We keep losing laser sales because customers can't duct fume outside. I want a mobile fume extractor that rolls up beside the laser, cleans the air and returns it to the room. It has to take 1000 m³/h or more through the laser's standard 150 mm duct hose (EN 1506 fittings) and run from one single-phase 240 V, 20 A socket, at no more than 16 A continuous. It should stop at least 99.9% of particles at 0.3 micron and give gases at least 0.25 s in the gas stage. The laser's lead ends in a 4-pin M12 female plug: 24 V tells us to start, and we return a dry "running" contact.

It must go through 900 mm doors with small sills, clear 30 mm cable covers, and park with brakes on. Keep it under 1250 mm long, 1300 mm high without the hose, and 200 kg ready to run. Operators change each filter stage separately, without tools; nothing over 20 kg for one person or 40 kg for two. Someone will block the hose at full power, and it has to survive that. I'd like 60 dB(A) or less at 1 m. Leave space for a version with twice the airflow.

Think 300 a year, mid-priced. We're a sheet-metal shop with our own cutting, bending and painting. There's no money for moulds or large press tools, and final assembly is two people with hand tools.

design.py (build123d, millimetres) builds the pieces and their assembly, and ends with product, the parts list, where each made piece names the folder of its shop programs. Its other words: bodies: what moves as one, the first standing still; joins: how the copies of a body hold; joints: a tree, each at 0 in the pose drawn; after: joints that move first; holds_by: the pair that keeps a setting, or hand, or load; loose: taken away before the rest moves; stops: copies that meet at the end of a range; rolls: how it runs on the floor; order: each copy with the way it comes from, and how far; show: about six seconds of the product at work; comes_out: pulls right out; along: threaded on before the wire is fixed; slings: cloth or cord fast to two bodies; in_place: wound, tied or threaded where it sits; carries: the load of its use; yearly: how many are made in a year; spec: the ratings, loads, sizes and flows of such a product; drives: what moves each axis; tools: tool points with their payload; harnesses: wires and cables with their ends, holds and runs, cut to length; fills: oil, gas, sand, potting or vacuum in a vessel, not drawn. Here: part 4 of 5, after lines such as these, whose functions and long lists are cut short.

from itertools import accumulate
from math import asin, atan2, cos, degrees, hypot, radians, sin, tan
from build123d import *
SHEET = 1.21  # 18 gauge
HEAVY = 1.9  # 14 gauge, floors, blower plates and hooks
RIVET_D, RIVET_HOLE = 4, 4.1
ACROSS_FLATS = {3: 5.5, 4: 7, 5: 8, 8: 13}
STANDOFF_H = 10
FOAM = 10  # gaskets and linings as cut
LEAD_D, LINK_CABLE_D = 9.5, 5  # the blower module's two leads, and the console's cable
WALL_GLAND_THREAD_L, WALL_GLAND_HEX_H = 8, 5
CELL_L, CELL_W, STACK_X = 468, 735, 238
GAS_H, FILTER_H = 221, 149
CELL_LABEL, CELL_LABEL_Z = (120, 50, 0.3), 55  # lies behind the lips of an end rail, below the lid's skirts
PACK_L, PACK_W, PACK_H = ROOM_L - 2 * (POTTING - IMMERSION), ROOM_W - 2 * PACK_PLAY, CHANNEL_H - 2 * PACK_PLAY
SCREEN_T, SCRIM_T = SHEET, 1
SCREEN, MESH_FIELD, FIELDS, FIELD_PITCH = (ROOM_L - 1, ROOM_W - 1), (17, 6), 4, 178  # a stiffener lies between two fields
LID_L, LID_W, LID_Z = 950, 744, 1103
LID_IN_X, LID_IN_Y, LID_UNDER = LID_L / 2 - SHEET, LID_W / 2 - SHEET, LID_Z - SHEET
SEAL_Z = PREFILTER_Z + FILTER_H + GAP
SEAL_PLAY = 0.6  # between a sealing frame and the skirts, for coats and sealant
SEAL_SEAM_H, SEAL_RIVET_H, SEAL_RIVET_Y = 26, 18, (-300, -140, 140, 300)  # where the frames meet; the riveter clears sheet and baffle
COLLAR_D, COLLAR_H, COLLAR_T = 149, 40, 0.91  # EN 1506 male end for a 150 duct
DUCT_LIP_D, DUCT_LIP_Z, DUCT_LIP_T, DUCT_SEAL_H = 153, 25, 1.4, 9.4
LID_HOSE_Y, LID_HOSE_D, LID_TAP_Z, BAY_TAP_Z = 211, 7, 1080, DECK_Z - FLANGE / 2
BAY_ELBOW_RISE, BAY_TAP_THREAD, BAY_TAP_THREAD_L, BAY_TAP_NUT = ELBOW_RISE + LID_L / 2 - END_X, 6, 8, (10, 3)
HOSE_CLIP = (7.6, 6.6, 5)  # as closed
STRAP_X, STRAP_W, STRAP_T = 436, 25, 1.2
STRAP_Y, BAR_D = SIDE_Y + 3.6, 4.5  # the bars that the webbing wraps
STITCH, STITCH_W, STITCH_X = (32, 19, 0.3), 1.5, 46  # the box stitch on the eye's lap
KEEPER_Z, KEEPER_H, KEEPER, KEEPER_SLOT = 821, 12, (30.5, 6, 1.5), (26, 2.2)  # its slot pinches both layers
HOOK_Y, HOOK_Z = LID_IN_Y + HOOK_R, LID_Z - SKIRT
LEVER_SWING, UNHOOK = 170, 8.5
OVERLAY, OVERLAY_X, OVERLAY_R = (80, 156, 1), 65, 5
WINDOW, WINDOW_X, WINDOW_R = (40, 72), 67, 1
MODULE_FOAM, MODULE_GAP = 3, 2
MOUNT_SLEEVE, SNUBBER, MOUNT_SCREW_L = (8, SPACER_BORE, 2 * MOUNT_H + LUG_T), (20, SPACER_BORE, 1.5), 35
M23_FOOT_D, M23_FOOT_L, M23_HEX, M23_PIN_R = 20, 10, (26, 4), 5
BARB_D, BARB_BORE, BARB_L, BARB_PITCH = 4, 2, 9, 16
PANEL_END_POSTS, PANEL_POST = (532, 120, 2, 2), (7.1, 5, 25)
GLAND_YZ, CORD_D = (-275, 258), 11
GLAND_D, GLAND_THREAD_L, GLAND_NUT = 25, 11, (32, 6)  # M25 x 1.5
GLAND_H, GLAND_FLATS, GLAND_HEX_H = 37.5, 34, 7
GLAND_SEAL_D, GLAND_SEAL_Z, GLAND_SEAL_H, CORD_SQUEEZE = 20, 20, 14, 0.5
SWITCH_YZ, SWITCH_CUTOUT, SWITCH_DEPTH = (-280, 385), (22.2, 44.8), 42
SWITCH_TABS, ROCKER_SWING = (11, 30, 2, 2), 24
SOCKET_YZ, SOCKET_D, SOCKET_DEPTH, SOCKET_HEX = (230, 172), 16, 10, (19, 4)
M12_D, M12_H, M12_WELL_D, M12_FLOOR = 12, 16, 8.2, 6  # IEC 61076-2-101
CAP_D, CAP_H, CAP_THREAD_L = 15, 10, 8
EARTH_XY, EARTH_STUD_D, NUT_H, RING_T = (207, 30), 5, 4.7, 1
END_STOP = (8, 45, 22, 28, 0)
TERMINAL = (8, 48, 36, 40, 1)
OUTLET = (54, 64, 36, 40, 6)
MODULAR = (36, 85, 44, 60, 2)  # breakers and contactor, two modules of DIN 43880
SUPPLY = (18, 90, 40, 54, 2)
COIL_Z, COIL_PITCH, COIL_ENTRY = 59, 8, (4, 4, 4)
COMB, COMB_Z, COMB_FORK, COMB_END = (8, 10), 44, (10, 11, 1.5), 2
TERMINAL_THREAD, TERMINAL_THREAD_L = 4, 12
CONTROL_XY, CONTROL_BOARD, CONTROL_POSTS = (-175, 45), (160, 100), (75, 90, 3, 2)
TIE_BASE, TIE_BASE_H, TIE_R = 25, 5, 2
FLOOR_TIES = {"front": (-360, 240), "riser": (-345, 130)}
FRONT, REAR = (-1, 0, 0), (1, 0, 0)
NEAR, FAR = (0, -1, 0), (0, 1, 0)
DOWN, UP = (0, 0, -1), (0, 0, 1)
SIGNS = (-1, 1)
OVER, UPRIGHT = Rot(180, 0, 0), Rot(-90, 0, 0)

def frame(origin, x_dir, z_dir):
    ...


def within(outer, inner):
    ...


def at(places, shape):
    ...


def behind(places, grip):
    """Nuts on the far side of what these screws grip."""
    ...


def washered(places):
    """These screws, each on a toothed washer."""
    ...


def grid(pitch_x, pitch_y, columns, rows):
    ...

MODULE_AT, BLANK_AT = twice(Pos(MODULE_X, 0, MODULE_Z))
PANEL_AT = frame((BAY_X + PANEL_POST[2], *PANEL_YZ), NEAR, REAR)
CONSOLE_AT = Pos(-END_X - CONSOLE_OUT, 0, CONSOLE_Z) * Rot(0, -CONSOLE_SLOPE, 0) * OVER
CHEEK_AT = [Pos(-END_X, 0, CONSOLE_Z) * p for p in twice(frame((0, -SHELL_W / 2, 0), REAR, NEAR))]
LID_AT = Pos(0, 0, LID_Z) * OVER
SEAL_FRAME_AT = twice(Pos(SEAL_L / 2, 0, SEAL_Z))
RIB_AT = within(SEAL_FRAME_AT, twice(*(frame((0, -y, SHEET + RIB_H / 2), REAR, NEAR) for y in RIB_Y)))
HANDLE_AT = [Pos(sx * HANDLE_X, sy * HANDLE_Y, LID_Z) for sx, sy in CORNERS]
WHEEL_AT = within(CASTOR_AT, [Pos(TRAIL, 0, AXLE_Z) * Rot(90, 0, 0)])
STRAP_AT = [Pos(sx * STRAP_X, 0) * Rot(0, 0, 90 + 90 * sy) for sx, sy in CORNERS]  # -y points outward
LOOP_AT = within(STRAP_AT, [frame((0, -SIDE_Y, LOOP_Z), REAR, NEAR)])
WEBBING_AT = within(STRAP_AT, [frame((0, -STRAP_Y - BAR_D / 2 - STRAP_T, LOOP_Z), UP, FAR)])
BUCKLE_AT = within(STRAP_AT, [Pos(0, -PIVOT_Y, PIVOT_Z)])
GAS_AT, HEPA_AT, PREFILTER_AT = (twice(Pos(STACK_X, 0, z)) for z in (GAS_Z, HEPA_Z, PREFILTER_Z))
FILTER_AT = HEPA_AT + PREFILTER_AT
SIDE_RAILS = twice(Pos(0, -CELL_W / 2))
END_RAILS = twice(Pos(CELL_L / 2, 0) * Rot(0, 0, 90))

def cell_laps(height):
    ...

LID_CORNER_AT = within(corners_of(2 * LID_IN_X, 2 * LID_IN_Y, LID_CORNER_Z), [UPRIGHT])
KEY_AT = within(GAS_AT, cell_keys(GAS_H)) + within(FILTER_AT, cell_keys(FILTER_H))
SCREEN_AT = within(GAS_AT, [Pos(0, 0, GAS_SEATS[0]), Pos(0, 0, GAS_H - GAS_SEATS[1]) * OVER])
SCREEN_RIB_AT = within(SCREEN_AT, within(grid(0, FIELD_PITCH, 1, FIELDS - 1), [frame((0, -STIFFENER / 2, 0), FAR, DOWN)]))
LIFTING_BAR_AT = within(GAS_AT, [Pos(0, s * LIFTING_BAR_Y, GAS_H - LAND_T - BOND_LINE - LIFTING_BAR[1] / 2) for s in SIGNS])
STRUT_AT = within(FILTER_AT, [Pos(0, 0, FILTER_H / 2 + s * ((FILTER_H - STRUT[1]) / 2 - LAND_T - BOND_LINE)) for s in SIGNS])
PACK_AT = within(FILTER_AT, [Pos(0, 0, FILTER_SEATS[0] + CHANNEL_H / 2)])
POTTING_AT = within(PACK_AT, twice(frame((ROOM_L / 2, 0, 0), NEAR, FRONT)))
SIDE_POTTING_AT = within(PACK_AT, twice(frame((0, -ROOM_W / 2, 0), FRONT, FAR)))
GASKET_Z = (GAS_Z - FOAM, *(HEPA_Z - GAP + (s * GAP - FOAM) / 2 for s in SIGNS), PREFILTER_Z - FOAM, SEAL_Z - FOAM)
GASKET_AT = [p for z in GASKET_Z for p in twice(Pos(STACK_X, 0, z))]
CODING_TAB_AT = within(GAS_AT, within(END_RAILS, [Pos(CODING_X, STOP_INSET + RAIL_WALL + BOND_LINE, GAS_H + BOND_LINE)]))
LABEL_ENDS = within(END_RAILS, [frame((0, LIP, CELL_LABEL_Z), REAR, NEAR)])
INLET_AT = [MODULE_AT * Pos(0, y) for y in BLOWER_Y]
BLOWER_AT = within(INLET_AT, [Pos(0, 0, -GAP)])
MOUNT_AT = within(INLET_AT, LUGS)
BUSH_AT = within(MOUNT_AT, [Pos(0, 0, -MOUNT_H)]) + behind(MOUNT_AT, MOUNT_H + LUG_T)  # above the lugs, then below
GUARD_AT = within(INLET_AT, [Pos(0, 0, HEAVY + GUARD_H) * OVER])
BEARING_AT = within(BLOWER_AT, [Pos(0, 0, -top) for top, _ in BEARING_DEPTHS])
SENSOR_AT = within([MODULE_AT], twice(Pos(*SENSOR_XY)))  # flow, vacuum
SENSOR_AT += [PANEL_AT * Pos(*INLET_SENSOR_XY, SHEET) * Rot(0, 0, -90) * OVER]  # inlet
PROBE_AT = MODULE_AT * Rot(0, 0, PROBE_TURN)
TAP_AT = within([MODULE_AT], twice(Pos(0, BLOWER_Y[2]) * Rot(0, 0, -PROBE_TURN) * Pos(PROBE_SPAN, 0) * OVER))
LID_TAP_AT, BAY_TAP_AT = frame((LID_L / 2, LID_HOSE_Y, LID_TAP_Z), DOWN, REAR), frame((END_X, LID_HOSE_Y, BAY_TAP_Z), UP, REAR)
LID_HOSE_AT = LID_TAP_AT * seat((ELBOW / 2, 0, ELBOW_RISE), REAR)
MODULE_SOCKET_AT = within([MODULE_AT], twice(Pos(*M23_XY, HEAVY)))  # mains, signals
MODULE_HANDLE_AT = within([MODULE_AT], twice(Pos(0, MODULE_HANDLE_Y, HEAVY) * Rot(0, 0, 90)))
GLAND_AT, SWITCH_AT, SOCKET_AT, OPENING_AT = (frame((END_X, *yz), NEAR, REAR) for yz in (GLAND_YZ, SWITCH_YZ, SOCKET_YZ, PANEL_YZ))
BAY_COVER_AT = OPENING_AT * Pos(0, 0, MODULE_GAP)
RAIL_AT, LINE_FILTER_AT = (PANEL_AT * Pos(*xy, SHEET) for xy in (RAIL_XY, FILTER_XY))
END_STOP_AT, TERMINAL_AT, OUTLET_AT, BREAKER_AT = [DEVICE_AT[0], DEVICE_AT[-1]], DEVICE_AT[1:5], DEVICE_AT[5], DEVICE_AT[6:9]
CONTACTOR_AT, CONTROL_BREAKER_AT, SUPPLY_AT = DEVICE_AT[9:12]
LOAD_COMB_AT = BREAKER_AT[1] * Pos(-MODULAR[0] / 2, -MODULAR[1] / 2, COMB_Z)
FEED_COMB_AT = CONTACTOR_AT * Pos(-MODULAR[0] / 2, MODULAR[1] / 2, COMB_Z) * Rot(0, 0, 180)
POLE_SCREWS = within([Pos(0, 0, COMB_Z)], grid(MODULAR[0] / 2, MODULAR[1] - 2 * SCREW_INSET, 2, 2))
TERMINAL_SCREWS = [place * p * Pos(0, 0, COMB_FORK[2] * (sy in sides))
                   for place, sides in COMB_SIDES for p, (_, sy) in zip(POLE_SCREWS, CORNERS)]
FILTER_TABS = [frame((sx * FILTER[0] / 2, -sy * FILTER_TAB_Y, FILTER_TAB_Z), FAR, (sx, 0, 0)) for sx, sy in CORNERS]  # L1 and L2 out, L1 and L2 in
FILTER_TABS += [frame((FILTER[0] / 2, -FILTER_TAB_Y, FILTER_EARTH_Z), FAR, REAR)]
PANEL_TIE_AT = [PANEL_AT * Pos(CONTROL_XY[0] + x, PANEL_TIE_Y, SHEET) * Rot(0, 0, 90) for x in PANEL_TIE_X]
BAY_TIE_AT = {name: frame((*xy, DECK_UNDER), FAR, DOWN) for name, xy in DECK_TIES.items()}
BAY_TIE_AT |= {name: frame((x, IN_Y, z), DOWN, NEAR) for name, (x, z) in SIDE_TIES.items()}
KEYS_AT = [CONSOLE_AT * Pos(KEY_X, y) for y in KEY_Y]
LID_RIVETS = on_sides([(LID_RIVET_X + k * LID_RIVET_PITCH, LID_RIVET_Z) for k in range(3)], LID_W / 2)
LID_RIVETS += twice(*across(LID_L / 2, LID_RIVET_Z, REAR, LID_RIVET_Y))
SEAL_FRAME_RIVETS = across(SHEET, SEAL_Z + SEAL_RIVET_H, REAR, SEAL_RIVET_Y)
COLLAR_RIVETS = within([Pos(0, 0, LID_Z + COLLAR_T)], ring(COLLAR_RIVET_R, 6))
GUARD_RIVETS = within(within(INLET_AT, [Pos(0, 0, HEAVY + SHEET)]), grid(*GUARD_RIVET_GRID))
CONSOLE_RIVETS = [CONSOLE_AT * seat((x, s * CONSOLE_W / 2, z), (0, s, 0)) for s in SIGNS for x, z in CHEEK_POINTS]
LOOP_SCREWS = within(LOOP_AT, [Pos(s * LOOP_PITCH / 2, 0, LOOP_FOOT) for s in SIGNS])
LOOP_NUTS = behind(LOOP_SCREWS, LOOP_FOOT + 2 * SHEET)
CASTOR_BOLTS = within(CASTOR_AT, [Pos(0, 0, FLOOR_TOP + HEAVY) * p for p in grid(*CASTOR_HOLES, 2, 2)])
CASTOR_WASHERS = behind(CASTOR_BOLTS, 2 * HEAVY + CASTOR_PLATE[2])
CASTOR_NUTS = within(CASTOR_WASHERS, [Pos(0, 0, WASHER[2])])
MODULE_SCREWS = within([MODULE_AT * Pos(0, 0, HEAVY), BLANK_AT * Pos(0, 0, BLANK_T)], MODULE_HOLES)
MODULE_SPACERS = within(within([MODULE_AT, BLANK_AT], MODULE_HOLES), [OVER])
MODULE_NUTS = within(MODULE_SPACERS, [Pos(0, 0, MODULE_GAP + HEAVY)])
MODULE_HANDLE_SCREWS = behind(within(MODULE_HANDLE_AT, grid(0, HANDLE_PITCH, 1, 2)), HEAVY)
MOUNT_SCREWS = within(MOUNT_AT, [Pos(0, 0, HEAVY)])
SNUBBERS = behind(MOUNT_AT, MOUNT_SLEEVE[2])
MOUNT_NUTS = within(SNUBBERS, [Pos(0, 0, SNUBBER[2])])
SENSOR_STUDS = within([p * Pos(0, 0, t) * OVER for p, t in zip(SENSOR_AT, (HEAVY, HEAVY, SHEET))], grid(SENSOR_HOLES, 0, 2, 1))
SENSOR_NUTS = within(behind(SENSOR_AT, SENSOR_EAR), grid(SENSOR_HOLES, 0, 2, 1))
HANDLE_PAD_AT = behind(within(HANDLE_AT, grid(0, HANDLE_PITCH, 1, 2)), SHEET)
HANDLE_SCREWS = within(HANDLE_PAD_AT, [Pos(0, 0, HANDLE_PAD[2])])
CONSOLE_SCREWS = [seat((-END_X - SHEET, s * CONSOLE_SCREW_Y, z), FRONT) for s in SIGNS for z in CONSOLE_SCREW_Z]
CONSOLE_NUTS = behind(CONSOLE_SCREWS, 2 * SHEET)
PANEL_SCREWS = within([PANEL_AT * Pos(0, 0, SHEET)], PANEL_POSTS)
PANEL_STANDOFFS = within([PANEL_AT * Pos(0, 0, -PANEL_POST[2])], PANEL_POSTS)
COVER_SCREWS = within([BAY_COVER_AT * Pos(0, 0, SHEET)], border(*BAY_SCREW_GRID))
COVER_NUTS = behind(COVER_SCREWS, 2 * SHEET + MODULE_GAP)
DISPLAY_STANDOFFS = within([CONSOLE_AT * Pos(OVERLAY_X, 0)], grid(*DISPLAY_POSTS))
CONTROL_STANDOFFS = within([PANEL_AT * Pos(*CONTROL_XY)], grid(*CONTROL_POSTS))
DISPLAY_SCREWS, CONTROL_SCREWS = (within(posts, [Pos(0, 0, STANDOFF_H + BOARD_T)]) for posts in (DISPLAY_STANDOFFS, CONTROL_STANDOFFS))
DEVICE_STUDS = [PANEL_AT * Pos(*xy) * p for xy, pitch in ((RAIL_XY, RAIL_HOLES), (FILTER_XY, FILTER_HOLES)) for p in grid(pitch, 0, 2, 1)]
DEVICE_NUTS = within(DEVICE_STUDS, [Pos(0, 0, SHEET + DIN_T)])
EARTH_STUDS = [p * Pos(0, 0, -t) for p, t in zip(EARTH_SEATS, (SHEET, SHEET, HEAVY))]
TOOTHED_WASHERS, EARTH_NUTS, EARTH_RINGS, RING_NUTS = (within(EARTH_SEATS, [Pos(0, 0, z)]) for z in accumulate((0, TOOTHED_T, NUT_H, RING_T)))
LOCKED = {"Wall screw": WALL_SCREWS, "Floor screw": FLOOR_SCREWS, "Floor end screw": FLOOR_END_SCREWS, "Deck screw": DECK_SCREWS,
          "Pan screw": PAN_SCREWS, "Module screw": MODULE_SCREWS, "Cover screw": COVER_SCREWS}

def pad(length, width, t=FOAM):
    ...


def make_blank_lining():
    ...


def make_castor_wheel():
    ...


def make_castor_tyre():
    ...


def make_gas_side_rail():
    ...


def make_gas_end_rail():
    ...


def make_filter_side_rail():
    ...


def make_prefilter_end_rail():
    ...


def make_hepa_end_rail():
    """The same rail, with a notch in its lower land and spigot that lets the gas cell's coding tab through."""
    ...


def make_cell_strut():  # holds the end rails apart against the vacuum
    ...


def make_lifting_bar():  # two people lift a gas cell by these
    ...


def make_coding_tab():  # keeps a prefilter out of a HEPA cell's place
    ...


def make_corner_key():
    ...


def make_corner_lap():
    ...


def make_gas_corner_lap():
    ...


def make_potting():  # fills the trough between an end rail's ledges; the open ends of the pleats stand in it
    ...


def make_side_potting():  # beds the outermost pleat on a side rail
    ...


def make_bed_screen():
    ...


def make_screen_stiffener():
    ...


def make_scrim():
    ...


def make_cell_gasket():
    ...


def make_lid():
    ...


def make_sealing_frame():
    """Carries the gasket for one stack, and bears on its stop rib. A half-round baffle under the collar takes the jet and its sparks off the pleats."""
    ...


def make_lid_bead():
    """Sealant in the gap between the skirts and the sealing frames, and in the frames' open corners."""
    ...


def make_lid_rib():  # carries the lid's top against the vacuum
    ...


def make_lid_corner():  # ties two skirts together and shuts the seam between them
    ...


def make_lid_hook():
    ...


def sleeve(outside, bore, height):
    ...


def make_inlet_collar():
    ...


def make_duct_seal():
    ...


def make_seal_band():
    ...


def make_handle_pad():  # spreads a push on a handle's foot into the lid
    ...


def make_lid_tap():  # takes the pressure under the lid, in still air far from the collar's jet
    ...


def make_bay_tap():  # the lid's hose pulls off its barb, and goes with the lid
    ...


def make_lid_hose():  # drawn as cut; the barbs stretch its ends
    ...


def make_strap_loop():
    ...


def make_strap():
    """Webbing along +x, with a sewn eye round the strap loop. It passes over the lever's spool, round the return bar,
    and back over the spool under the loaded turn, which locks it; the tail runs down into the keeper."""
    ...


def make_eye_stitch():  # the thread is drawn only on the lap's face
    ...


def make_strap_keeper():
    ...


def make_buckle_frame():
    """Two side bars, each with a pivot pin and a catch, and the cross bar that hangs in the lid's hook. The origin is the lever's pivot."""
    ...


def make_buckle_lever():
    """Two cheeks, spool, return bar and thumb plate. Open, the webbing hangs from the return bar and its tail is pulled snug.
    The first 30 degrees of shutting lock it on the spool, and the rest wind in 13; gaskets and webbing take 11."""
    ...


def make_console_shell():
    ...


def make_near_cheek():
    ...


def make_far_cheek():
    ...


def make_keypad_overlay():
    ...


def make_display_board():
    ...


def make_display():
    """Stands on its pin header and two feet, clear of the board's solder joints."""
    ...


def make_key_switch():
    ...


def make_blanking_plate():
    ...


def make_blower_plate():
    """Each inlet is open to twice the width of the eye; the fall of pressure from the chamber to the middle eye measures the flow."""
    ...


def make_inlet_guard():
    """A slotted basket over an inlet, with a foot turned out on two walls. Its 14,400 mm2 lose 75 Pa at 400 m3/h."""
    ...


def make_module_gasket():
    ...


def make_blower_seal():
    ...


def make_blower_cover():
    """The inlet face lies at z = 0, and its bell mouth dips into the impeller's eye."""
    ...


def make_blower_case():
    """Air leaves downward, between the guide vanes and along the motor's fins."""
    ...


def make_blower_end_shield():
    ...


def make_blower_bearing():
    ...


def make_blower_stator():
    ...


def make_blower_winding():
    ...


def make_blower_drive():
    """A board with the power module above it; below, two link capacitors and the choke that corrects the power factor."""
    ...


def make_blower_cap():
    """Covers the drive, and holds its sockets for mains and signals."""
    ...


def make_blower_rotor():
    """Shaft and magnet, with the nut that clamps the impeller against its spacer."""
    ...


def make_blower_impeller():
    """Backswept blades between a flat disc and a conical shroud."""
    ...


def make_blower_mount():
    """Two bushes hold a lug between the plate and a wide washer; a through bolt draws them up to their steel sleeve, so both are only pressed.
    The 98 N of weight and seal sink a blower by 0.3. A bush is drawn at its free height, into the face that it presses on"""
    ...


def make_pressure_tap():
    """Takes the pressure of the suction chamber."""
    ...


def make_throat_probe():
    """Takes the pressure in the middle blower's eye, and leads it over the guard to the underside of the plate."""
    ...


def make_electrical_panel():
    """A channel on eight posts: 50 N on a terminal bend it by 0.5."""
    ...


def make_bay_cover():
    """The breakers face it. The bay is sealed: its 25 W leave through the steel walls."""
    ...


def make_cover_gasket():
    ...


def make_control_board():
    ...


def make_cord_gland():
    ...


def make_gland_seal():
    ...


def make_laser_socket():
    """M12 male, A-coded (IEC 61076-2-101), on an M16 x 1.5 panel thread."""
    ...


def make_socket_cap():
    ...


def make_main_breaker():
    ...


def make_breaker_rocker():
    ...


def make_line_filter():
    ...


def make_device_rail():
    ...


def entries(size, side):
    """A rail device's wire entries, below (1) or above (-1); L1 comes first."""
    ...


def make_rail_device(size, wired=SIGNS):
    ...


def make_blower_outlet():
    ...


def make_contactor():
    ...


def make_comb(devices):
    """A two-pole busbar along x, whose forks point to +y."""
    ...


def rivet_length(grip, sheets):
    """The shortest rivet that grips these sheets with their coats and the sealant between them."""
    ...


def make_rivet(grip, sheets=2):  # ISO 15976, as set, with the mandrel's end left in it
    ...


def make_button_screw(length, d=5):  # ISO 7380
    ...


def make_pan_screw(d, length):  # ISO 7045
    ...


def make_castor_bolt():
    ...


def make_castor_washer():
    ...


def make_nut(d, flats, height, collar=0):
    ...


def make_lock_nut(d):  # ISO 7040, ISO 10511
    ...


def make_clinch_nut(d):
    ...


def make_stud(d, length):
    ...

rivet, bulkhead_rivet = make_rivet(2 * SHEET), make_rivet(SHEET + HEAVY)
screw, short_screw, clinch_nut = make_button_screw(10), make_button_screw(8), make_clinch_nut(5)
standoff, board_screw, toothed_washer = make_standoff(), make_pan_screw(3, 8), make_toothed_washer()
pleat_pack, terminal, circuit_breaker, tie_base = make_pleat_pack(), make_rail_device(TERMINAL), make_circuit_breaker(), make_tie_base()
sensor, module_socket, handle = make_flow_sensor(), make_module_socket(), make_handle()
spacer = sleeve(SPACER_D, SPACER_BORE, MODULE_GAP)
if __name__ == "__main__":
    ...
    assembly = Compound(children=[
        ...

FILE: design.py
        *at(WHEEL_AT, make_castor_wheel()),  # Castor wheel
        *at(WHEEL_AT, make_castor_tyre()),  # Castor tyre
        *at(CASTOR_BOLTS, make_castor_bolt()),  # Castor bolt
        *at(CASTOR_WASHERS, make_castor_washer()),  # Castor washer
        *at(CASTOR_NUTS, make_lock_nut(8)),  # Castor nut

        MODULE_AT * make_blower_plate(),  # Blower plate-1
        BLANK_AT * make_blanking_plate(),  # Blanking plate-1
        BLANK_AT * OVER * make_blank_lining(),  # Blank lining-1
        *at(within([MODULE_AT, BLANK_AT], [Pos(0, 0, -MODULE_GAP)]), make_module_gasket()),  # Module gasket
        *at(BLOWER_AT, make_blower_cover()),  # Blower cover
        *at(BLOWER_AT, make_blower_case()),  # Blower case
        *at(BLOWER_AT, make_blower_end_shield()),  # Blower end shield
        *at(BEARING_AT, make_blower_bearing()),  # Blower bearing
        *at(BLOWER_AT, make_blower_stator()),  # Blower stator
        *at(BLOWER_AT, make_blower_winding()),  # Blower winding
        *at(BLOWER_AT, make_blower_drive()),  # Blower drive
        *at(BLOWER_AT, make_blower_cap()),  # Blower cap
        *at(BLOWER_AT, make_blower_rotor()),  # Blower rotor
        *at(BLOWER_AT, make_blower_impeller()),  # Blower impeller
        *at(within(INLET_AT, [Pos(0, 0, -FOAM)]), make_blower_seal()),  # Blower seal
        *at(GUARD_AT, make_inlet_guard()),  # Inlet guard
        *at(GUARD_RIVETS, bulkhead_rivet),  # Guard rivet
        *at(BUSH_AT, make_blower_mount()),  # Blower mount
        *at(within(MOUNT_AT, [OVER]), sleeve(*MOUNT_SLEEVE)),  # Mount sleeve
        *at(MOUNT_SCREWS, make_button_screw(MOUNT_SCREW_L)),  # Mount screw
        *at(SNUBBERS, sleeve(*SNUBBER)),  # Mount washer
        *at(MOUNT_NUTS, make_lock_nut(5)),  # Mount nut
        *at(washered(MODULE_SCREWS), screw),  # Module screw
        *at(MODULE_SPACERS, spacer),  # Module spacer
        *at(MODULE_NUTS, clinch_nut),  # Module nut
        SENSOR_AT[0] * sensor,  # Flow sensor-1
        SENSOR_AT[1] * sensor,  # Vacuum sensor-1
        SENSOR_AT[2] * sensor,  # Inlet sensor-1
        *at(SENSOR_STUDS, make_stud(3, 10)),  # Sensor stud
        *at(SENSOR_NUTS, make_lock_nut(3)),  # Sensor nut
        *at(TAP_AT, make_pressure_tap()),  # Pressure tap
        *at(behind(TAP_AT, HEAVY), clinch_nut),  # Tap nut
        PROBE_AT * make_throat_probe(),  # Throat probe-1
        MODULE_SOCKET_AT[0] * module_socket,  # Mains socket-1
        MODULE_SOCKET_AT[1] * module_socket,  # Signal socket-1
        *at(behind(MODULE_SOCKET_AT, HEAVY), make_nut(M23_FOOT_D, *M23_HEX)),  # Module socket nut
        *at(MODULE_HANDLE_AT, handle),  # Module handle
        *at(MODULE_HANDLE_SCREWS, make_pan_screw(4, 10)),  # Module handle screw

        PANEL_AT * make_electrical_panel(),  # Electrical panel-1
        *at(PANEL_SCREWS, screw),  # Panel screw
        *at(PANEL_STANDOFFS, sleeve(*PANEL_POST)),  # Panel standoff
        BAY_COVER_AT * make_bay_cover(),  # Bay cover-1
        BAY_COVER_AT * OVER * make_cover_gasket(),  # Cover gasket-1
        *at(behind(COVER_SCREWS, SHEET), spacer),  # Cover spacer
        *at(washered(COVER_SCREWS), screw),  # Cover screw
        *at(COVER_NUTS, clinch_nut),  # Cover nut
        GLAND_AT * make_cord_gland(),  # Cord gland-1
        GLAND_AT * Pos(0, 0, GLAND_SEAL_Z) * make_gland_seal(),  # Gland seal-1
        *at(behind([GLAND_AT], SHEET), make_nut(GLAND_D, *GLAND_NUT)),  # Gland nut
        SOCKET_AT * make_laser_socket(),  # Laser socket-1
        *at(behind([SOCKET_AT], SHEET), make_nut(SOCKET_D, *SOCKET_HEX)),  # Socket nut
        SOCKET_AT * Pos(0, 0, M12_H - CAP_THREAD_L) * make_socket_cap(),  # Socket cap-1
        BAY_TAP_AT * make_bay_tap(),  # Bay tap-1
        *at(behind([BAY_TAP_AT], 2 * SHEET), make_nut(BAY_TAP_THREAD, *BAY_TAP_NUT)),  # Bay tap nut
        SWITCH_AT * make_main_breaker(),  # Main breaker-1
        SWITCH_AT * Rot(ROCKER_SWING / 2, 0, 0) * make_breaker_rocker(),  # Breaker rocker-1

        LINE_FILTER_AT * make_line_filter(),  # Line filter-1
        RAIL_AT * make_device_rail(),  # Device rail-1
        *at(END_STOP_AT, make_rail_device(END_STOP, [])),  # End stop
        *at(TERMINAL_AT[:2], terminal),  # Line terminal
        *at(TERMINAL_AT[2:], terminal),  # Earth terminal
        OUTLET_AT * make_blower_outlet(),  # Blower outlet-1
        *at(BREAKER_AT, circuit_breaker),  # Blower breaker
        CONTACTOR_AT * make_contactor(),  # Contactor-1
        CONTROL_BREAKER_AT * circuit_breaker,  # Control breaker-1
        SUPPLY_AT * make_rail_device(SUPPLY),  # Power supply-1
        FEED_COMB_AT * make_comb(2),  # Feed busbar-1
        LOAD_COMB_AT * make_comb(4),  # Load busbar-1
        *at(TERMINAL_SCREWS, make_pan_screw(4, 10)),  # Terminal screw
        *at(PANEL_TIE_AT, tie_base),  # Panel tie base
        *at(DEVICE_STUDS, make_stud(4, 12)),  # Device stud
        *at(DEVICE_NUTS, make_lock_nut(4)),  # Device nut
        *at(EARTH_STUDS, make_stud(EARTH_STUD_D, 16)),  # Earth stud
        *at(TOOTHED_WASHERS, toothed_washer),  # Toothed washer
        *at(EARTH_NUTS, make_nut(5, ACROSS_FLATS[5], NUT_H)),  # Earth nut
        *at(RING_NUTS, make_lock_nut(5)),  # Lug nut
        PANEL_AT * Pos(*CONTROL_XY, STANDOFF_H) * make_control_board(),  # Control board-1
        *at(CONTROL_STANDOFFS, standoff),  # Control standoff
        *at(CONTROL_SCREWS, board_screw),  # Control screw

        CONSOLE_AT * make_console_shell(),  # Console shell-1
        CHEEK_AT[0] * make_near_cheek(),  # Near cheek-1
        CHEEK_AT[1] * make_far_cheek(),  # Far cheek-1
        CONSOLE_AT * Pos(OVERLAY_X, 0) * OVER * make_keypad_overlay(),  # Keypad overlay-1
        CONSOLE_AT * Pos(OVERLAY_X, 0, STANDOFF_H) * make_display_board(),  # Display board-1
        CONSOLE_AT * Pos(WINDOW_X, 0, STANDOFF_H) * OVER * make_display(),  # Display-1
        *at(within(KEYS_AT, [Pos(0, 0, STANDOFF_H) * OVER]), make_key_switch()),  # Key switch
        *at(DISPLAY_STANDOFFS, standoff),  # Display standoff
        *at(DISPLAY_SCREWS, board_screw),  # Display screw
        *at(CONSOLE_RIVETS, rivet),  # Console rivet
        *at(CONSOLE_SCREWS, screw),  # Console screw
        *at(CONSOLE_NUTS, clinch_nut),  # Console nut

        *at(within(GAS_AT, SIDE_RAILS), make_gas_side_rail()),  # Gas side rail
        *at(within(GAS_AT, END_RAILS), make_gas_end_rail()),  # Gas end rail
        *at(within(FILTER_AT, SIDE_RAILS), make_filter_side_rail()),  # Filter side rail
        *at(within(HEPA_AT, END_RAILS), make_hepa_end_rail()),  # HEPA end rail
        *at(within(PREFILTER_AT, END_RAILS), make_prefilter_end_rail()),  # Prefilter end rail
        *at(KEY_AT, make_corner_key()),  # Corner key
        *at(within(FILTER_AT, cell_laps(FILTER_H)), make_corner_lap()),  # Corner lap
        *at(within(GAS_AT, cell_laps(GAS_H)), make_gas_corner_lap()),  # Gas corner lap
        *at(SCREEN_AT, make_bed_screen()),  # Bed screen
        *at(SCREEN_RIB_AT, make_screen_stiffener()),  # Screen stiffener
        *at(within(SCREEN_AT, [Pos(0, 0, SCREEN_T)]), make_scrim()),  # Scrim
        *at(LIFTING_BAR_AT, make_lifting_bar()),  # Lifting bar
        *at(CODING_TAB_AT, make_coding_tab()),  # Coding tab
        *at(STRUT_AT, make_cell_strut()),  # Cell strut
        *at(PACK_AT[:2], pleat_pack),  # HEPA filter pack
        *at(PACK_AT[2:], pleat_pack),  # Prefilter pack
        *at(POTTING_AT, make_potting()),  # Potting
        *at(SIDE_POTTING_AT, make_side_potting()),  # Side potting
        *at(within(HEPA_AT, LABEL_ENDS), pad(*CELL_LABEL)),  # HEPA label
        *at(within(PREFILTER_AT, LABEL_ENDS), pad(*CELL_LABEL)),  # Prefilter label
        *at(GASKET_AT, make_cell_gasket()),  # Cell gasket

        LID_AT * make_lid(),  # Lid-1
        *at(SEAL_FRAME_AT, make_sealing_frame()),  # Sealing frame
        Pos(0, 0, SEAL_Z) * make_lid_bead(),  # Lid bead-1
        *at(RIB_AT, make_lid_rib()),  # Lid rib
        *at(LID_CORNER_AT, make_lid_corner()),  # Lid corner
        *at(within(STRAP_AT, [frame((0, HEAVY - LID_IN_Y, HOOK_Z), DOWN, NEAR)]), make_lid_hook()),  # Lid hook
        Pos(0, 0, LID_Z) * make_inlet_collar(),  # Inlet collar-1
        Pos(0, 0, LID_Z + DUCT_LIP_Z) * make_duct_seal(),  # Duct seal-1
        Pos(0, 0, LID_Z + DUCT_LIP_Z + DUCT_LIP_T) * make_seal_band(),  # Seal band-1
        *at(HANDLE_AT, handle),  # Handle
        *at(HANDLE_PAD_AT, make_handle_pad()),  # Handle pad
        *at(HANDLE_SCREWS, make_pan_screw(4, 12)),  # Handle screw
        *at(LID_RIVETS, make_rivet(2 * SHEET + SEAL_PLAY)),  # Lid rivet
        *at(SEAL_FRAME_RIVETS, rivet),  # Frame rivet
        *at(COLLAR_RIVETS, make_rivet(SHEET + COLLAR_T)),  # Collar rivet
        LID_TAP_AT * make_lid_tap(),  # Lid tap-1
        *at(behind([LID_TAP_AT], SHEET), clinch_nut),  # Lid tap nut
        LID_HOSE_AT * make_lid_hose(),  # Lid hose-1
        LID_HOSE_AT * Pos(0, 0, (BARB_L - HOSE_CLIP[2]) / 2) * sleeve(*HOSE_CLIP),  # Hose clip-1

        *at(LOOP_AT, make_strap_loop()),  # Strap loop
        *at(LOOP_SCREWS, make_pan_screw(4, 10)),  # Loop screw
        *at(LOOP_NUTS, make_clinch_nut(4)),  # Loop nut
        *at(WEBBING_AT, make_strap()),  # Strap
        *at(within(WEBBING_AT, [Pos(STITCH_X, 0, 2 * STRAP_T)]), make_eye_stitch()),  # Eye stitch
        *at(within(STRAP_AT, [Pos(0, -STRAP_Y - BAR_D / 2, KEEPER_Z)]), make_strap_keeper()),  # Strap keeper
        *at(BUCKLE_AT, make_buckle_frame()),  # Buckle frame
        *at(BUCKLE_AT, make_buckle_lever()),  # Buckle lever
    ])


# The product


def copies(piece, count, first=1):
    return [f"{piece}-{first + k}" for k in range(count)]


def share(piece, count, n):
    """The copies that the nth unit takes, where each unit has count of them."""
    return copies(piece, count, count * (n - 1) + 1)


def own_pair(kind, piece, k):
    """The two copies that the kth cell with such a frame takes; of the pleated cells, the HEPA cells come first."""
    if kind == "Filter":
        kind, k = ("HEPA", k) if k <= len(HEPA_AT) else ("Prefilter", k - len(HEPA_AT))
    return share(f"{kind} {piece}", 2, k)


def point(place, *local):
    return [round(v, 3) for v in (place * Pos(*local or (0, 0, 0))).position]


def way(place):
    return tuple(round(v, 4) + 0 for v in Plane(place).z_dir)


def put(names, origin=UP, travel=60):
    return {"put": [names] if isinstance(names, str) else names, "from": origin, "travel": travel}


def lead(names, *path):
    """A step with several moves, from the place outward."""
    return {"put": [names] if isinstance(names, str) else names, "path": path}


def poured(names):
    return {"put": names, "in_place": "poured"}


def fasten(piece, places, travel=20, first=1):
    """Steps that fit these fasteners, each along its own axis."""
    named = list(zip(copies(piece, len(places), first), map(way, places)))
    return [put([name for name, w in named if w == axis], axis, travel) for axis in dict.fromkeys(w for _, w in named)]


def fasten_locked(piece):
    """Steps that fit the toothed washers of these screws, and then the screws."""
    first = dict(zip(LOCKED, accumulate(map(len, LOCKED.values()), initial=1)))[piece]
    return fasten("Lock washer", LOCKED[piece], first=first) + fasten(piece, LOCKED[piece])


def made(material, finish, *names):
    return {name: {"folder": name.lower().replace(" ", "_"), "material": material, "finish": finish} for name in names}


def standard(size, *names, finish="zinc steel"):
    return {name: {"bought": size, "finish": finish} for name in names}


def bought(name, material, finish, grams, **more):
    return {"bought": name, "material": material, "finish": finish, "grams": grams, **more}


def blind_rivets(grip, *names, sheets=2):
    length = rivet_length(grip, sheets)
    return {name: bought(f"closed-end blind rivet ISO 15976 {RIVET_D} x {length}", "steel", "zinc steel", 1.2, set=True) for name in names}


def thread(male, d, pitch, z0, z1, y=0, x=0):
    return {"male": male, "d": d, "pitch": pitch, "from": [x, y, z0], "to": [x, y, z1]}


def wall_gland(name, d, cables, grams):
    return {name: bought(f"cable gland M{d} x 1.5, IP68, for cable {cables}", "PA6", "black plastic", grams,
                         threads=[thread(True, d, 1.5, 0, -WALL_GLAND_THREAD_L)]),
            f"{name} nut": bought(f"gland locknut M{d} x 1.5", "PA6", "black plastic", 1, threads=[thread(False, d, 1.5, 0, WALL_GLAND_HEX_H)])}


def pressed(piece, places, sheet, halves=False):
    """Clinch parts in a sheet, or in its rear and front copies."""
    return [[name, f"{sheet}-{1 + (halves and p.position.X < 0)}", "press"] for name, p in zip(copies(piece, len(places)), places)]


def cell(kind, n, core=(), filling=(), bars=(), potted=False):
    """A cell's steps and frame joins. The side rails close on the inner end rail and what stands on it, the filling
    and the cross bars slide in, the outer end rail shuts the frame, and laps seal the mitres."""
    k = n if kind == "Gas" else n - len(GAS_AT)
    (near, far), (outer, inner), keys = share(f"{kind} side rail", 2, k), own_pair(kind, "end rail", k), share("Corner key", 8, n)
    laps, s = share("Gas corner lap" if kind == "Gas" else "Corner lap", 4, k), 1 if n % 2 else -1
    corners = [(inner, near), (inner, far), (outer, near), (outer, far)]
    joins = [[*pair, "glue"] for pair in corners] + [[angle, r, "glue"] for angle, pair in zip(keys + laps, 3 * corners) for r in pair]
    joins += [[bar, r, "glue"] for bar in bars for r in (inner, outer)]
    near, far, outer = (f"@{r.lower()}" if potted else r for r in (near, far, outer))
    steps = [{"put": [inner]}, put(keys[0:2] + keys[4:6], (s, 0, 0)), *core, put(near, (0, -s, 0)), put(far, (0, s, 0)), *filling]
    steps += [put(keys[2::4], (0, s, 0)), put(keys[3::4], (0, -s, 0)), put(bars, (s, 0, 0), CELL_L), put(outer, (s, 0, 0)),
              put(laps[:2], (-s, 0, 0)), put(laps[2:], (s, 0, 0))]
    return steps, joins


def gas_cell(n):
    screens, scrims, bars = share("Bed screen", 2, n), share("Scrim", 2, n), share("Screen stiffener", 2 * (FIELDS - 1), n)
    outward = REAR if n == 1 else FRONT
    filling, joins = [], []
    for screen, scrim, ribs, s in zip(screens, scrims, (bars[:FIELDS - 1], bars[FIELDS - 1:]), SIGNS):
        filling += [{"group": screen.lower(), "steps": [{"put": [screen]}, put(ribs, (0, 0, s)), put(scrim, (0, 0, -s))]},
                    put(f"@{screen.lower()}", outward, CELL_L)]
        joins += [[scrim, screen, "glue"], *([bar, screen, "weld"] for bar in ribs)]  # spot welds
        joins += [[screen, r, "glue"] for r in share("Gas side rail", 2, n) + share("Gas end rail", 2, n)]  # sealed to the ledges
    steps, corners = cell("Gas", n, filling=filling, bars=share("Lifting bar", 2, n))  # filled and vibrated before the last rail goes on
    tabs = share("Coding tab", 2, n)
    joins += [[tab, r, "glue"] for tab, r in zip(tabs, share("Gas end rail", 2, n))]
    return [*steps, put(tabs)], joins + corners


def pleated_cell(pack, k):
    """The pack is stood in the inner rail's wet resin; each other rail takes its resin lying open, and is then pressed on."""
    rails = share("Filter side rail", 2, k) + own_pair("Filter", "end rail", k)
    pots = share("Side potting", 2, k) + share("Potting", 2, k)
    core = [poured(pots[-1:]), put(pack, REAR if k % 2 else FRONT)]
    core += [{"group": r.lower(), "steps": [{"put": [r]}, poured([pot])]} for r, pot in zip(rails[:-1], pots)]
    steps, joins = cell("Filter", k + len(GAS_AT), core, bars=share("Cell strut", 2, k), potted=True)
    labels = own_pair("Filter", "label", k)
    steps += [put(label, side) for label, side in zip(labels, (REAR, FRONT) if k % 2 else (FRONT, REAR))]
    joins += [[label, r, "glue"] for label, r in zip(labels, rails[2:])]
    return steps, joins + [[pot, other, "glue"] for pot, r in zip(pots, rails) for other in (r, pack)]


def rotor(n):
    return [f"Blower rotor-{n}", f"Blower impeller-{n}"]


def blower(n):
    """All parts of one bought blower."""
    fixed = [f"Blower {name}-{n}" for name in ("case", "cover", "end shield", "stator", "winding", "drive", "cap")]
    return fixed + share("Blower bearing", 2, n) + rotor(n)


def members(steps):
    return [name for step in steps for name in (members(step["steps"]) if "steps" in step else step["put"]) if name[0] != "@"]


PAINT, SPONGE = "#2a2a2a paint", "#222222 rubber"
CASTOR = "swivel castor 100 x 32, 100 kg, plate 60 x 92, front pair with wheel brake"
BLOWER = "brushless vacuum blower motor with drive, active PFC and thermal cut-out, 240 V 1270 W, 400 m3/h, 12 kPa, 0-10 V"
GLAND = "cable gland M25 x 1.5 for cord 9 to 17"
BUCKLE = "over-centre buckle with catch, for 25 webbing"
BREAKER = "rocker switch with thermal circuit breaker, 2 pole, 240 V 20 A, snap-in"
PACK = f"mini-pleat filter media pack {PACK_L:g} x {PACK_W} x {PACK_H}, 22 m2"
FOUR, THREE, TWO = range(1, 5), range(1, 4), range(1, 3)
FORKS = copies("Braked fork", 2) + copies("Plain fork", 2)
RAIL_DEVICES = [*copies("Line terminal", 2), *copies("Earth terminal", 2), "Blower outlet-1", *copies("Blower breaker", 3)]
RAIL_DEVICES += ["Contactor-1", "Control breaker-1", "Power supply-1", *copies("End stop", 2)]
POLE_THREADS = [thread(False, TERMINAL_THREAD, 0.7, COMB_Z, COMB_Z - TERMINAL_THREAD_L, p.position.Y, p.position.X) for p in POLE_SCREWS]
FLOOR_TIE_BASES = dict(zip(FLOOR_TIES, copies("Floor tie base", len(FLOOR_TIES))))
BAY_TIE_BASES = dict(zip(BAY_TIE_AT, copies("Bay tie base", len(BAY_TIE_AT))))
BAY_WALLS, SIDE_PANELS, GUIDES = ["Bay wall-1", "Front bay wall-1"], copies("Side panel", 2), copies("Left guide", 2) + copies("Right guide", 2)
LID_GASKETS = share("Cell gasket", 2, len(GASKET_Z))
INTO_CONSOLE, OUT_OF_CONSOLE = way(CONSOLE_AT), way(CONSOLE_AT * OVER)

CELLS = {f"gas cell {n}": gas_cell(n) for n in TWO}
CELLS |= {f"HEPA cell {n}": pleated_cell(f"HEPA filter pack-{n}", n) for n in TWO}
CELLS |= {f"prefilter {n}": pleated_cell(f"Prefilter pack-{n}", n + 2) for n in TWO}

LID_STEPS = [
    {"put": ["Lid-1"]}, put("Lid tap nut-1", FRONT, 20),
    put(copies("Lid corner", 4), DOWN, 130), put(copies("Handle pad", len(HANDLE_PAD_AT)), DOWN, 130),
    put(copies("Lid rib", len(RIB_AT)), DOWN, 130), put(copies("Lid hook", 4), DOWN),
    {"group": "collar", "steps": [{"put": ["Inlet collar-1"]}, put("Duct seal-1"), {"put": ["Seal band-1"], "in_place": "wound"}]},
    put("@collar"), *fasten("Collar rivet", COLLAR_RIVETS), put(copies("Handle", 4)), *fasten("Handle screw", HANDLE_SCREWS),
    *(lead(f"Sealing frame-{n}", (0, 0, -SEAL_SEAM_H - 2), (80 * s, 0, 0), (0, 0, -80)) for n, s in zip(TWO, SIGNS)),
    *fasten("Frame rivet", SEAL_FRAME_RIVETS), *fasten("Lid rivet", LID_RIVETS), poured(["Lid bead-1"]), put(LID_GASKETS, DOWN, 80),
    put("Lid tap-1", REAR, 20), put("Lid hose-1", DOWN, 20), put("Hose clip-1", DOWN, LID_TAP_Z - BAY_TAP_Z),
]
BLOWER_STEPS = [
    {"put": ["Blower plate-1"]}, put([*copies("Sensor stud", 4), *copies("Tap nut", 2), "Earth stud-3"]),
    put(copies("Inlet guard", 3)), *fasten("Guard rivet", GUARD_RIVETS), put("Throat probe-1", UP, 80),
    put(copies("Module handle", 2)), *fasten("Module handle screw", MODULE_HANDLE_SCREWS),
    put(["Mains socket-1", "Signal socket-1"]), put([*copies("Module socket nut", 2), *copies("Pressure tap", 2), "Toothed washer-3"], DOWN),
    put(["Flow sensor-1", "Vacuum sensor-1", "Earth nut-3"], DOWN), *fasten("Sensor nut", SENSOR_NUTS[:4]),
    *fasten("Mount screw", MOUNT_SCREWS, 40), put(copies("Mount sleeve", len(MOUNT_AT)), DOWN), put(share("Blower mount", len(MOUNT_AT), 1), DOWN),
    put(copies("Blower seal", 3), DOWN), *(put(blower(n), DOWN) for n in THREE), put(share("Blower mount", len(MOUNT_AT), 2), DOWN),
    *fasten("Mount washer", SNUBBERS), *fasten("Mount nut", MOUNT_NUTS), put("Lug nut-3", DOWN),
]
ELECTRICAL_STEPS = [
    {"put": ["Electrical panel-1"]}, put([*copies("Control standoff", 6), *copies("Device stud", 4), *share("Sensor stud", 2, 3), "Earth stud-1"], FRONT),
    put("Toothed washer-1", REAR), put("Earth nut-1", REAR), put(copies("Panel tie base", 2), REAR),
    put(["Device rail-1", "Line filter-1", "Inlet sensor-1"], REAR), *fasten("Device nut", DEVICE_NUTS), *fasten("Sensor nut", SENSOR_NUTS[4:], first=5),
    *(put(device, REAR, 90) for device in RAIL_DEVICES),
    put("Feed busbar-1", DOWN, 20), put("Load busbar-1", UP, 20), *fasten("Terminal screw", TERMINAL_SCREWS, 40),
    put("Lug nut-1", REAR), put("Control board-1", REAR), *fasten("Control screw", CONTROL_SCREWS),
]
REAR_PANEL_STEPS = [
    {"put": ["Rear panel-1"]}, *fasten("Cover nut", COVER_NUTS), put("Earth stud-2", REAR),
    put(["Cord gland-1", "Gland seal-1"], REAR), put("Laser socket-1", REAR), put("Socket cap-1", REAR),
    put(["Gland nut-1", "Socket nut-1", "Toothed washer-2"], FRONT), put("Earth nut-2", FRONT), put(["Main breaker-1", "Breaker rocker-1"], REAR),
]
CONSOLE_STEPS = [
    {"put": ["Console shell-1"]}, put(copies("Display standoff", 6), OUT_OF_CONSOLE), put("Near cheek-1", NEAR), put("Far cheek-1", FAR),
    *fasten("Console rivet", CONSOLE_RIVETS), put("Keypad overlay-1", OUT_OF_CONSOLE),
    {"group": "display", "steps": [{"put": ["Display board-1"]}, put(["Display-1", *copies("Key switch", 4)], OUT_OF_CONSOLE)]},
    put("@display", INTO_CONSOLE, 240), *fasten("Display screw", DISPLAY_SCREWS),
]

GASKET_LEVELS = [("gas cell", "Gas", 0, DOWN), ("gas cell", "Gas", 0, UP), ("HEPA cell", "Filter", 0, DOWN), ("prefilter", "Filter", 2, DOWN)]
# But for the lid's two, each gasket is stuck to a cell: (cell, copy, the rails that carry it, the side it comes from)
GASKETS = [(f"{body} {n}", f"Cell gasket-{2 * level + n}",
            share(f"{kind} side rail", 2, n + skip) + own_pair(kind, "end rail", n + skip), side)
           for level, (body, kind, skip, side) in enumerate(GASKET_LEVELS) for n in TWO]
CELL_STEPS = {name: steps + [put(gasket, side) for body, gasket, _, side in GASKETS if body == name] for name, (steps, _) in CELLS.items()}

SWING, STRAP_FALL = 8, 152  # of a strap: to clear its hook, and until it hangs to the floor
LIFT = 500  # clears the guides
LEVERS_OPEN = {f"lever {n}": LEVER_SWING for n in FOUR}
BUCKLES_UP = {f"buckle {n}": UNHOOK for n in FOUR}
STRAPS_OUT = {f"strap {n}": SWING for n in FOUR}
BUCKLES_FOLDED = dict.fromkeys(LEVERS_OPEN | BUCKLES_UP, 0)
LAYERS = ("prefilter", "HEPA cell", "gas cell")


# Wiring

MAINS_WIRE_D, SIGNAL_WIRE_D = 2.9, 1.4
TOTAL_AMPS, BLOWER_AMPS = 16, 5.3
LINES = {"L1": "black", "L2": "red"}
MAINS = LINES | {"PE": "green-yellow"}
BLOWER_CORES = [(net, colour, BLOWER_AMPS) for _ in THREE for net, colour in reversed(LINES.items())] + [("PE", MAINS["PE"], 0)]
SIGNAL_CORES = [core for n in THREE for core in ((f"SPEED{n}", "white", 0.01), ("GND", "black", 0.01), (f"TACHO{n}", "yellow", 0.01))]
SIGNAL_CORES += [core for net in ("FLOW", "VACUUM") for core in (("+24V", "red", 0.02), ("GND", "black", 0.02), (net, "blue", 0.01))]
DRAIN = ("GND", "clear", 0)


def along(place):
    return way(place * Rot(0, 90, 0))


def on_panel(x, y, z):
    return point(PANEL_AT, x, y, z)


def wire_end(copy, by, place, **more):
    """The wire leaves along the place's z; its pins lie along x."""
    return {"on": copy, "by": by, "at": point(place), "out": way(place), "row": along(place), **more}


def ferrules(copy, place, size, side):
    return [wire_end(copy, "ferrule", place * entry) for entry in entries(size, side)]


def plug(ref, board="Control board-1", **more):
    return {"board": board, "ref": ref, **more}


def ahead(end, distance):
    return [round(v, 3) for v in Vector(end["at"]) + Vector(end["out"]) * distance]


def tie(mount, place, height, d, cables=1):
    """A tie round so many cables of this diameter, which lie on a mount of this height."""
    return {"tie": mount, "at": point(place, 0, 0, height + (0.6 * cables**0.5 if cables > 1 else 0.5) * d), "along": along(place)}


def bay_tie(name, d, cables=1):
    return tie(BAY_TIE_BASES[name], BAY_TIE_AT[name], TIE_BASE_H, d, cables)


def gland_hold(copy, place, size):
    return {"by": copy, "at": point(place, 0, 0, size[2] / 2), "along": way(place)}


def arch(first, second, rise):
    """The two corners of a wire between ends that face the same way."""
    return ahead(first, rise), ahead(second, rise + (Vector(first["at"]) - Vector(second["at"])).dot(Vector(first["out"])))


def elbow(first, second):
    """The corner of a wire between ends that stand square to each other."""
    return ahead(first, (Vector(second["at"]) - Vector(first["at"])).dot(Vector(first["out"])))


def jumper(name, net, gauge, amps, first, second, length, *corners, after="Load busbar-1"):
    """One mains wire, bent by hand."""
    return {"name": f"{name} {net}", "after": after, "ends": {"a": first, "b": second},
            "runs": [{"via": ["a", length, *corners, "b"], "dressed": True}],
            "wires": [[net, "a.1", "b.1", f"AWG{gauge} {MAINS[net]}", amps]]}


def board_lead(name, source, ref, length, corners, wires):
    """Low-voltage wires from a device on the panel to the control board, pin for pin. A sleeve is their second insulation beside the mains wires."""
    return {"name": name, "after": "Control screw-6", "ends": {"a": source, "b": plug(ref)},
            "runs": [{"via": ["a", length, *corners, "b"], "dressed": True, "cover": "grey sleeve"}],
            "wires": [[net, f"a.{pin}", f"b.{pin}", size, amps] for pin, (net, size, amps) in enumerate(wires, 1)]}


def cable(kind, d, first, second, cores):
    return {"kind": kind, "d": d, "from": first, "to": second,
            "cores": [[net, str(pin), str(pin), colour, amps] for pin, (net, colour, amps) in enumerate(cores, 1)]}


def mains_cores(amps):
    return [(net, colour, amps * (net in LINES)) for net, colour in MAINS.items()]


def panel_wiring():
    terminals = list(zip(copies("Line terminal", 2) + copies("Earth terminal", 2), TERMINAL_AT))
    above, below = ([ferrules(*terminal, TERMINAL, side)[0] for terminal in terminals] for side in SIGNS)
    switch = [wire_end("Main breaker-1", "spade 6.3", SWITCH_AT * p * Pos(0, 0, -SWITCH_DEPTH - 1) * OVER) for p in grid(*SWITCH_TABS)]
    switch_in, switch_out = switch[::2], switch[1::2]
    *tabs, filter_earth = (wire_end("Line filter-1", "spade 6.3", LINE_FILTER_AT * p * Pos(0, 0, 1)) for p in FILTER_TABS)
    contactor, control = ferrules("Contactor-1", CONTACTOR_AT, MODULAR, 1), ferrules("Control breaker-1", CONTROL_BREAKER_AT, MODULAR, -1)
    supply, outlet = ferrules("Power supply-1", SUPPLY_AT, SUPPLY, -1)[::-1], ferrules("Blower outlet-1", OUTLET_AT, OUTLET, 1)
    panel_stud, base_stud = (wire_end(f"Earth stud-{n}", "ring M5", frame(p.position, way(p), out))
                             for n, p, out in zip(TWO, EARTH_RINGS, (UP, FAR)))

    strip = GLAND_AT * OVER * Pos(0, 0, 25)
    cord_ways = [[[405, -235, 290], ahead(below[0], 26)], [[405, -228, 280], ahead(below[1], 34)],
                 [[410, -240, 300], [385, -195, 440], ahead(above[2], 47)]]
    harnesses = [{
        "name": "Cord", "after": "@rear panel",  # its length outside the gland and its plug are left off
        "ends": {"mains": {"by": "open", "at": point(GLAND_AT, 0, 0, GLAND_H), "out": FRONT},
                 "strip": {"by": "strip", "at": point(strip), "along": FRONT}, **dict(zip(MAINS, [*below[:2], above[2]]))},
        "holds": {"gland": {"by": "Gland seal-1", "at": point(GLAND_AT, 0, 0, GLAND_SEAL_Z + GLAND_SEAL_H / 2), "along": FRONT}},
        "runs": [["mains", 10.5, "gland", 52, "strip"],
                 *({"via": ["strip", length, point(strip, 0, 0, 28), *corners, net], "dressed": True}
                   | ({"cover": f"{LINES[net]} sleeve"} if net in LINES else {})
                   for net, length, corners in zip(MAINS, (190, 200, 321), cord_ways))],
        "cables": [cable("3xAWG12 mains cord", CORD_D, "mains", "strip", mains_cores(TOTAL_AMPS))],
        "wires": [[net, f"strip.{pin}", f"{net}.1", f"AWG12 {colour}", amps]
                  for pin, (net, colour, amps) in enumerate(mains_cores(TOTAL_AMPS), 1)],
    }]
    for k, net in enumerate(LINES):
        turn = ahead(switch_out[k], 45 + 15 * k)
        harnesses += [
            jumper("Switch", net, 12, TOTAL_AMPS, above[k], switch_in[k], (176, 218)[k],
                   ahead(above[k], 24 + 10 * k), ahead(switch_in[k], 70 + 15 * k), after="@rear panel"),
            jumper("Filter", net, 12, TOTAL_AMPS, switch_out[k], tabs[k + 2], (273, 265)[k],
                   turn, [*turn[:2], 295 + 20 * k], ahead(tabs[k + 2], 90), after="@rear panel"),
            jumper("Contactor", net, 12, TOTAL_AMPS, tabs[k], contactor[k], (149, 95)[k], elbow(tabs[k], contactor[k])),
            jumper("Supply", net, 18, 0.25, control[k], supply[k], (32, 70)[k], *arch(control[k], supply[k], 18 + 6 * k)),
        ]
        for n, lengths in zip(THREE, ((73, 39), (142, 107), (212, 177))):
            pole, entry = ferrules(f"Blower breaker-{n}", BREAKER_AT[n - 1], MODULAR, 1)[k], outlet[2 * n - 1 - k]
            harnesses += [jumper(f"Outlet {n}", net, 16, BLOWER_AMPS, pole, entry, lengths[k], *arch(pole, entry, 11 + 8 * n - 4 * k))]
    dc = wire_end("Power supply-1", "ferrule", SUPPLY_AT * entries((*SUPPLY[:4], 1), 1)[0], pitch=SUPPLY[0] / 2)
    coil = wire_end("Contactor-1", "ferrule", CONTACTOR_AT * frame((0, MODULAR[1] / 4, COIL_Z), REAR, FAR), pitch=COIL_PITCH)
    return harnesses + [
        jumper("Panel", "PE", 12, 0, below[2], panel_stud, 42),
        jumper("Filter", "PE", 12, 0, below[3], filter_earth, 77, elbow(filter_earth, below[3])),
        jumper("Base", "PE", 12, 0, base_stud, above[3], 209, ahead(base_stud, 45), [405, -185, 425], ahead(above[3], 32), after="@rear panel"),
        board_lead("24 V", dc, "J1", 56, [ahead(dc, 17)], [("+24V_IN", "AWG20 blue", 0.4), ("GND", "AWG20 white", 0.4)]),
        board_lead("Coil", coil, "J2", 176, [ahead(coil, 56), on_panel(-35, 32, 60), on_panel(-75, 32, 15)],
                   [("+24V", "AWG22 blue", 0.13), ("COIL", "AWG22 violet", 0.13)]),
    ]


def laser_lead():
    wires = [("START_PLUS", "brown", 0.01), ("START_MINUS", "white", 0.01), ("RUNNING_A", "blue", 0.5), ("RUNNING_B", "black", 0.5)]
    return {
        "name": "Laser", "after": "@side 2",
        "ends": {"socket": wire_end("Laser socket-1", "lead", SOCKET_AT * OVER * Pos(0, 0, SOCKET_DEPTH), pitch=2), "control": plug("J5")},
        "holds": {"side": bay_tie("laser", LINK_CABLE_D), "panel": tie("Panel tie base-2", PANEL_TIE_AT[1], TIE_BASE_H, LINK_CABLE_D)},
        "runs": [{"via": ["socket", 235, [430, 245, 178], [435, 345, 225], "side", 230, [425, 355, 380], [365, 310, 405], "panel", 45, "control"],
                  "cover": "grey sleeve"}],
        "wires": [[net, f"socket.{pin}", f"control.{pin}", f"AWG22 {colour}", amps] for pin, (net, colour, amps) in enumerate(wires, 1)],
    }
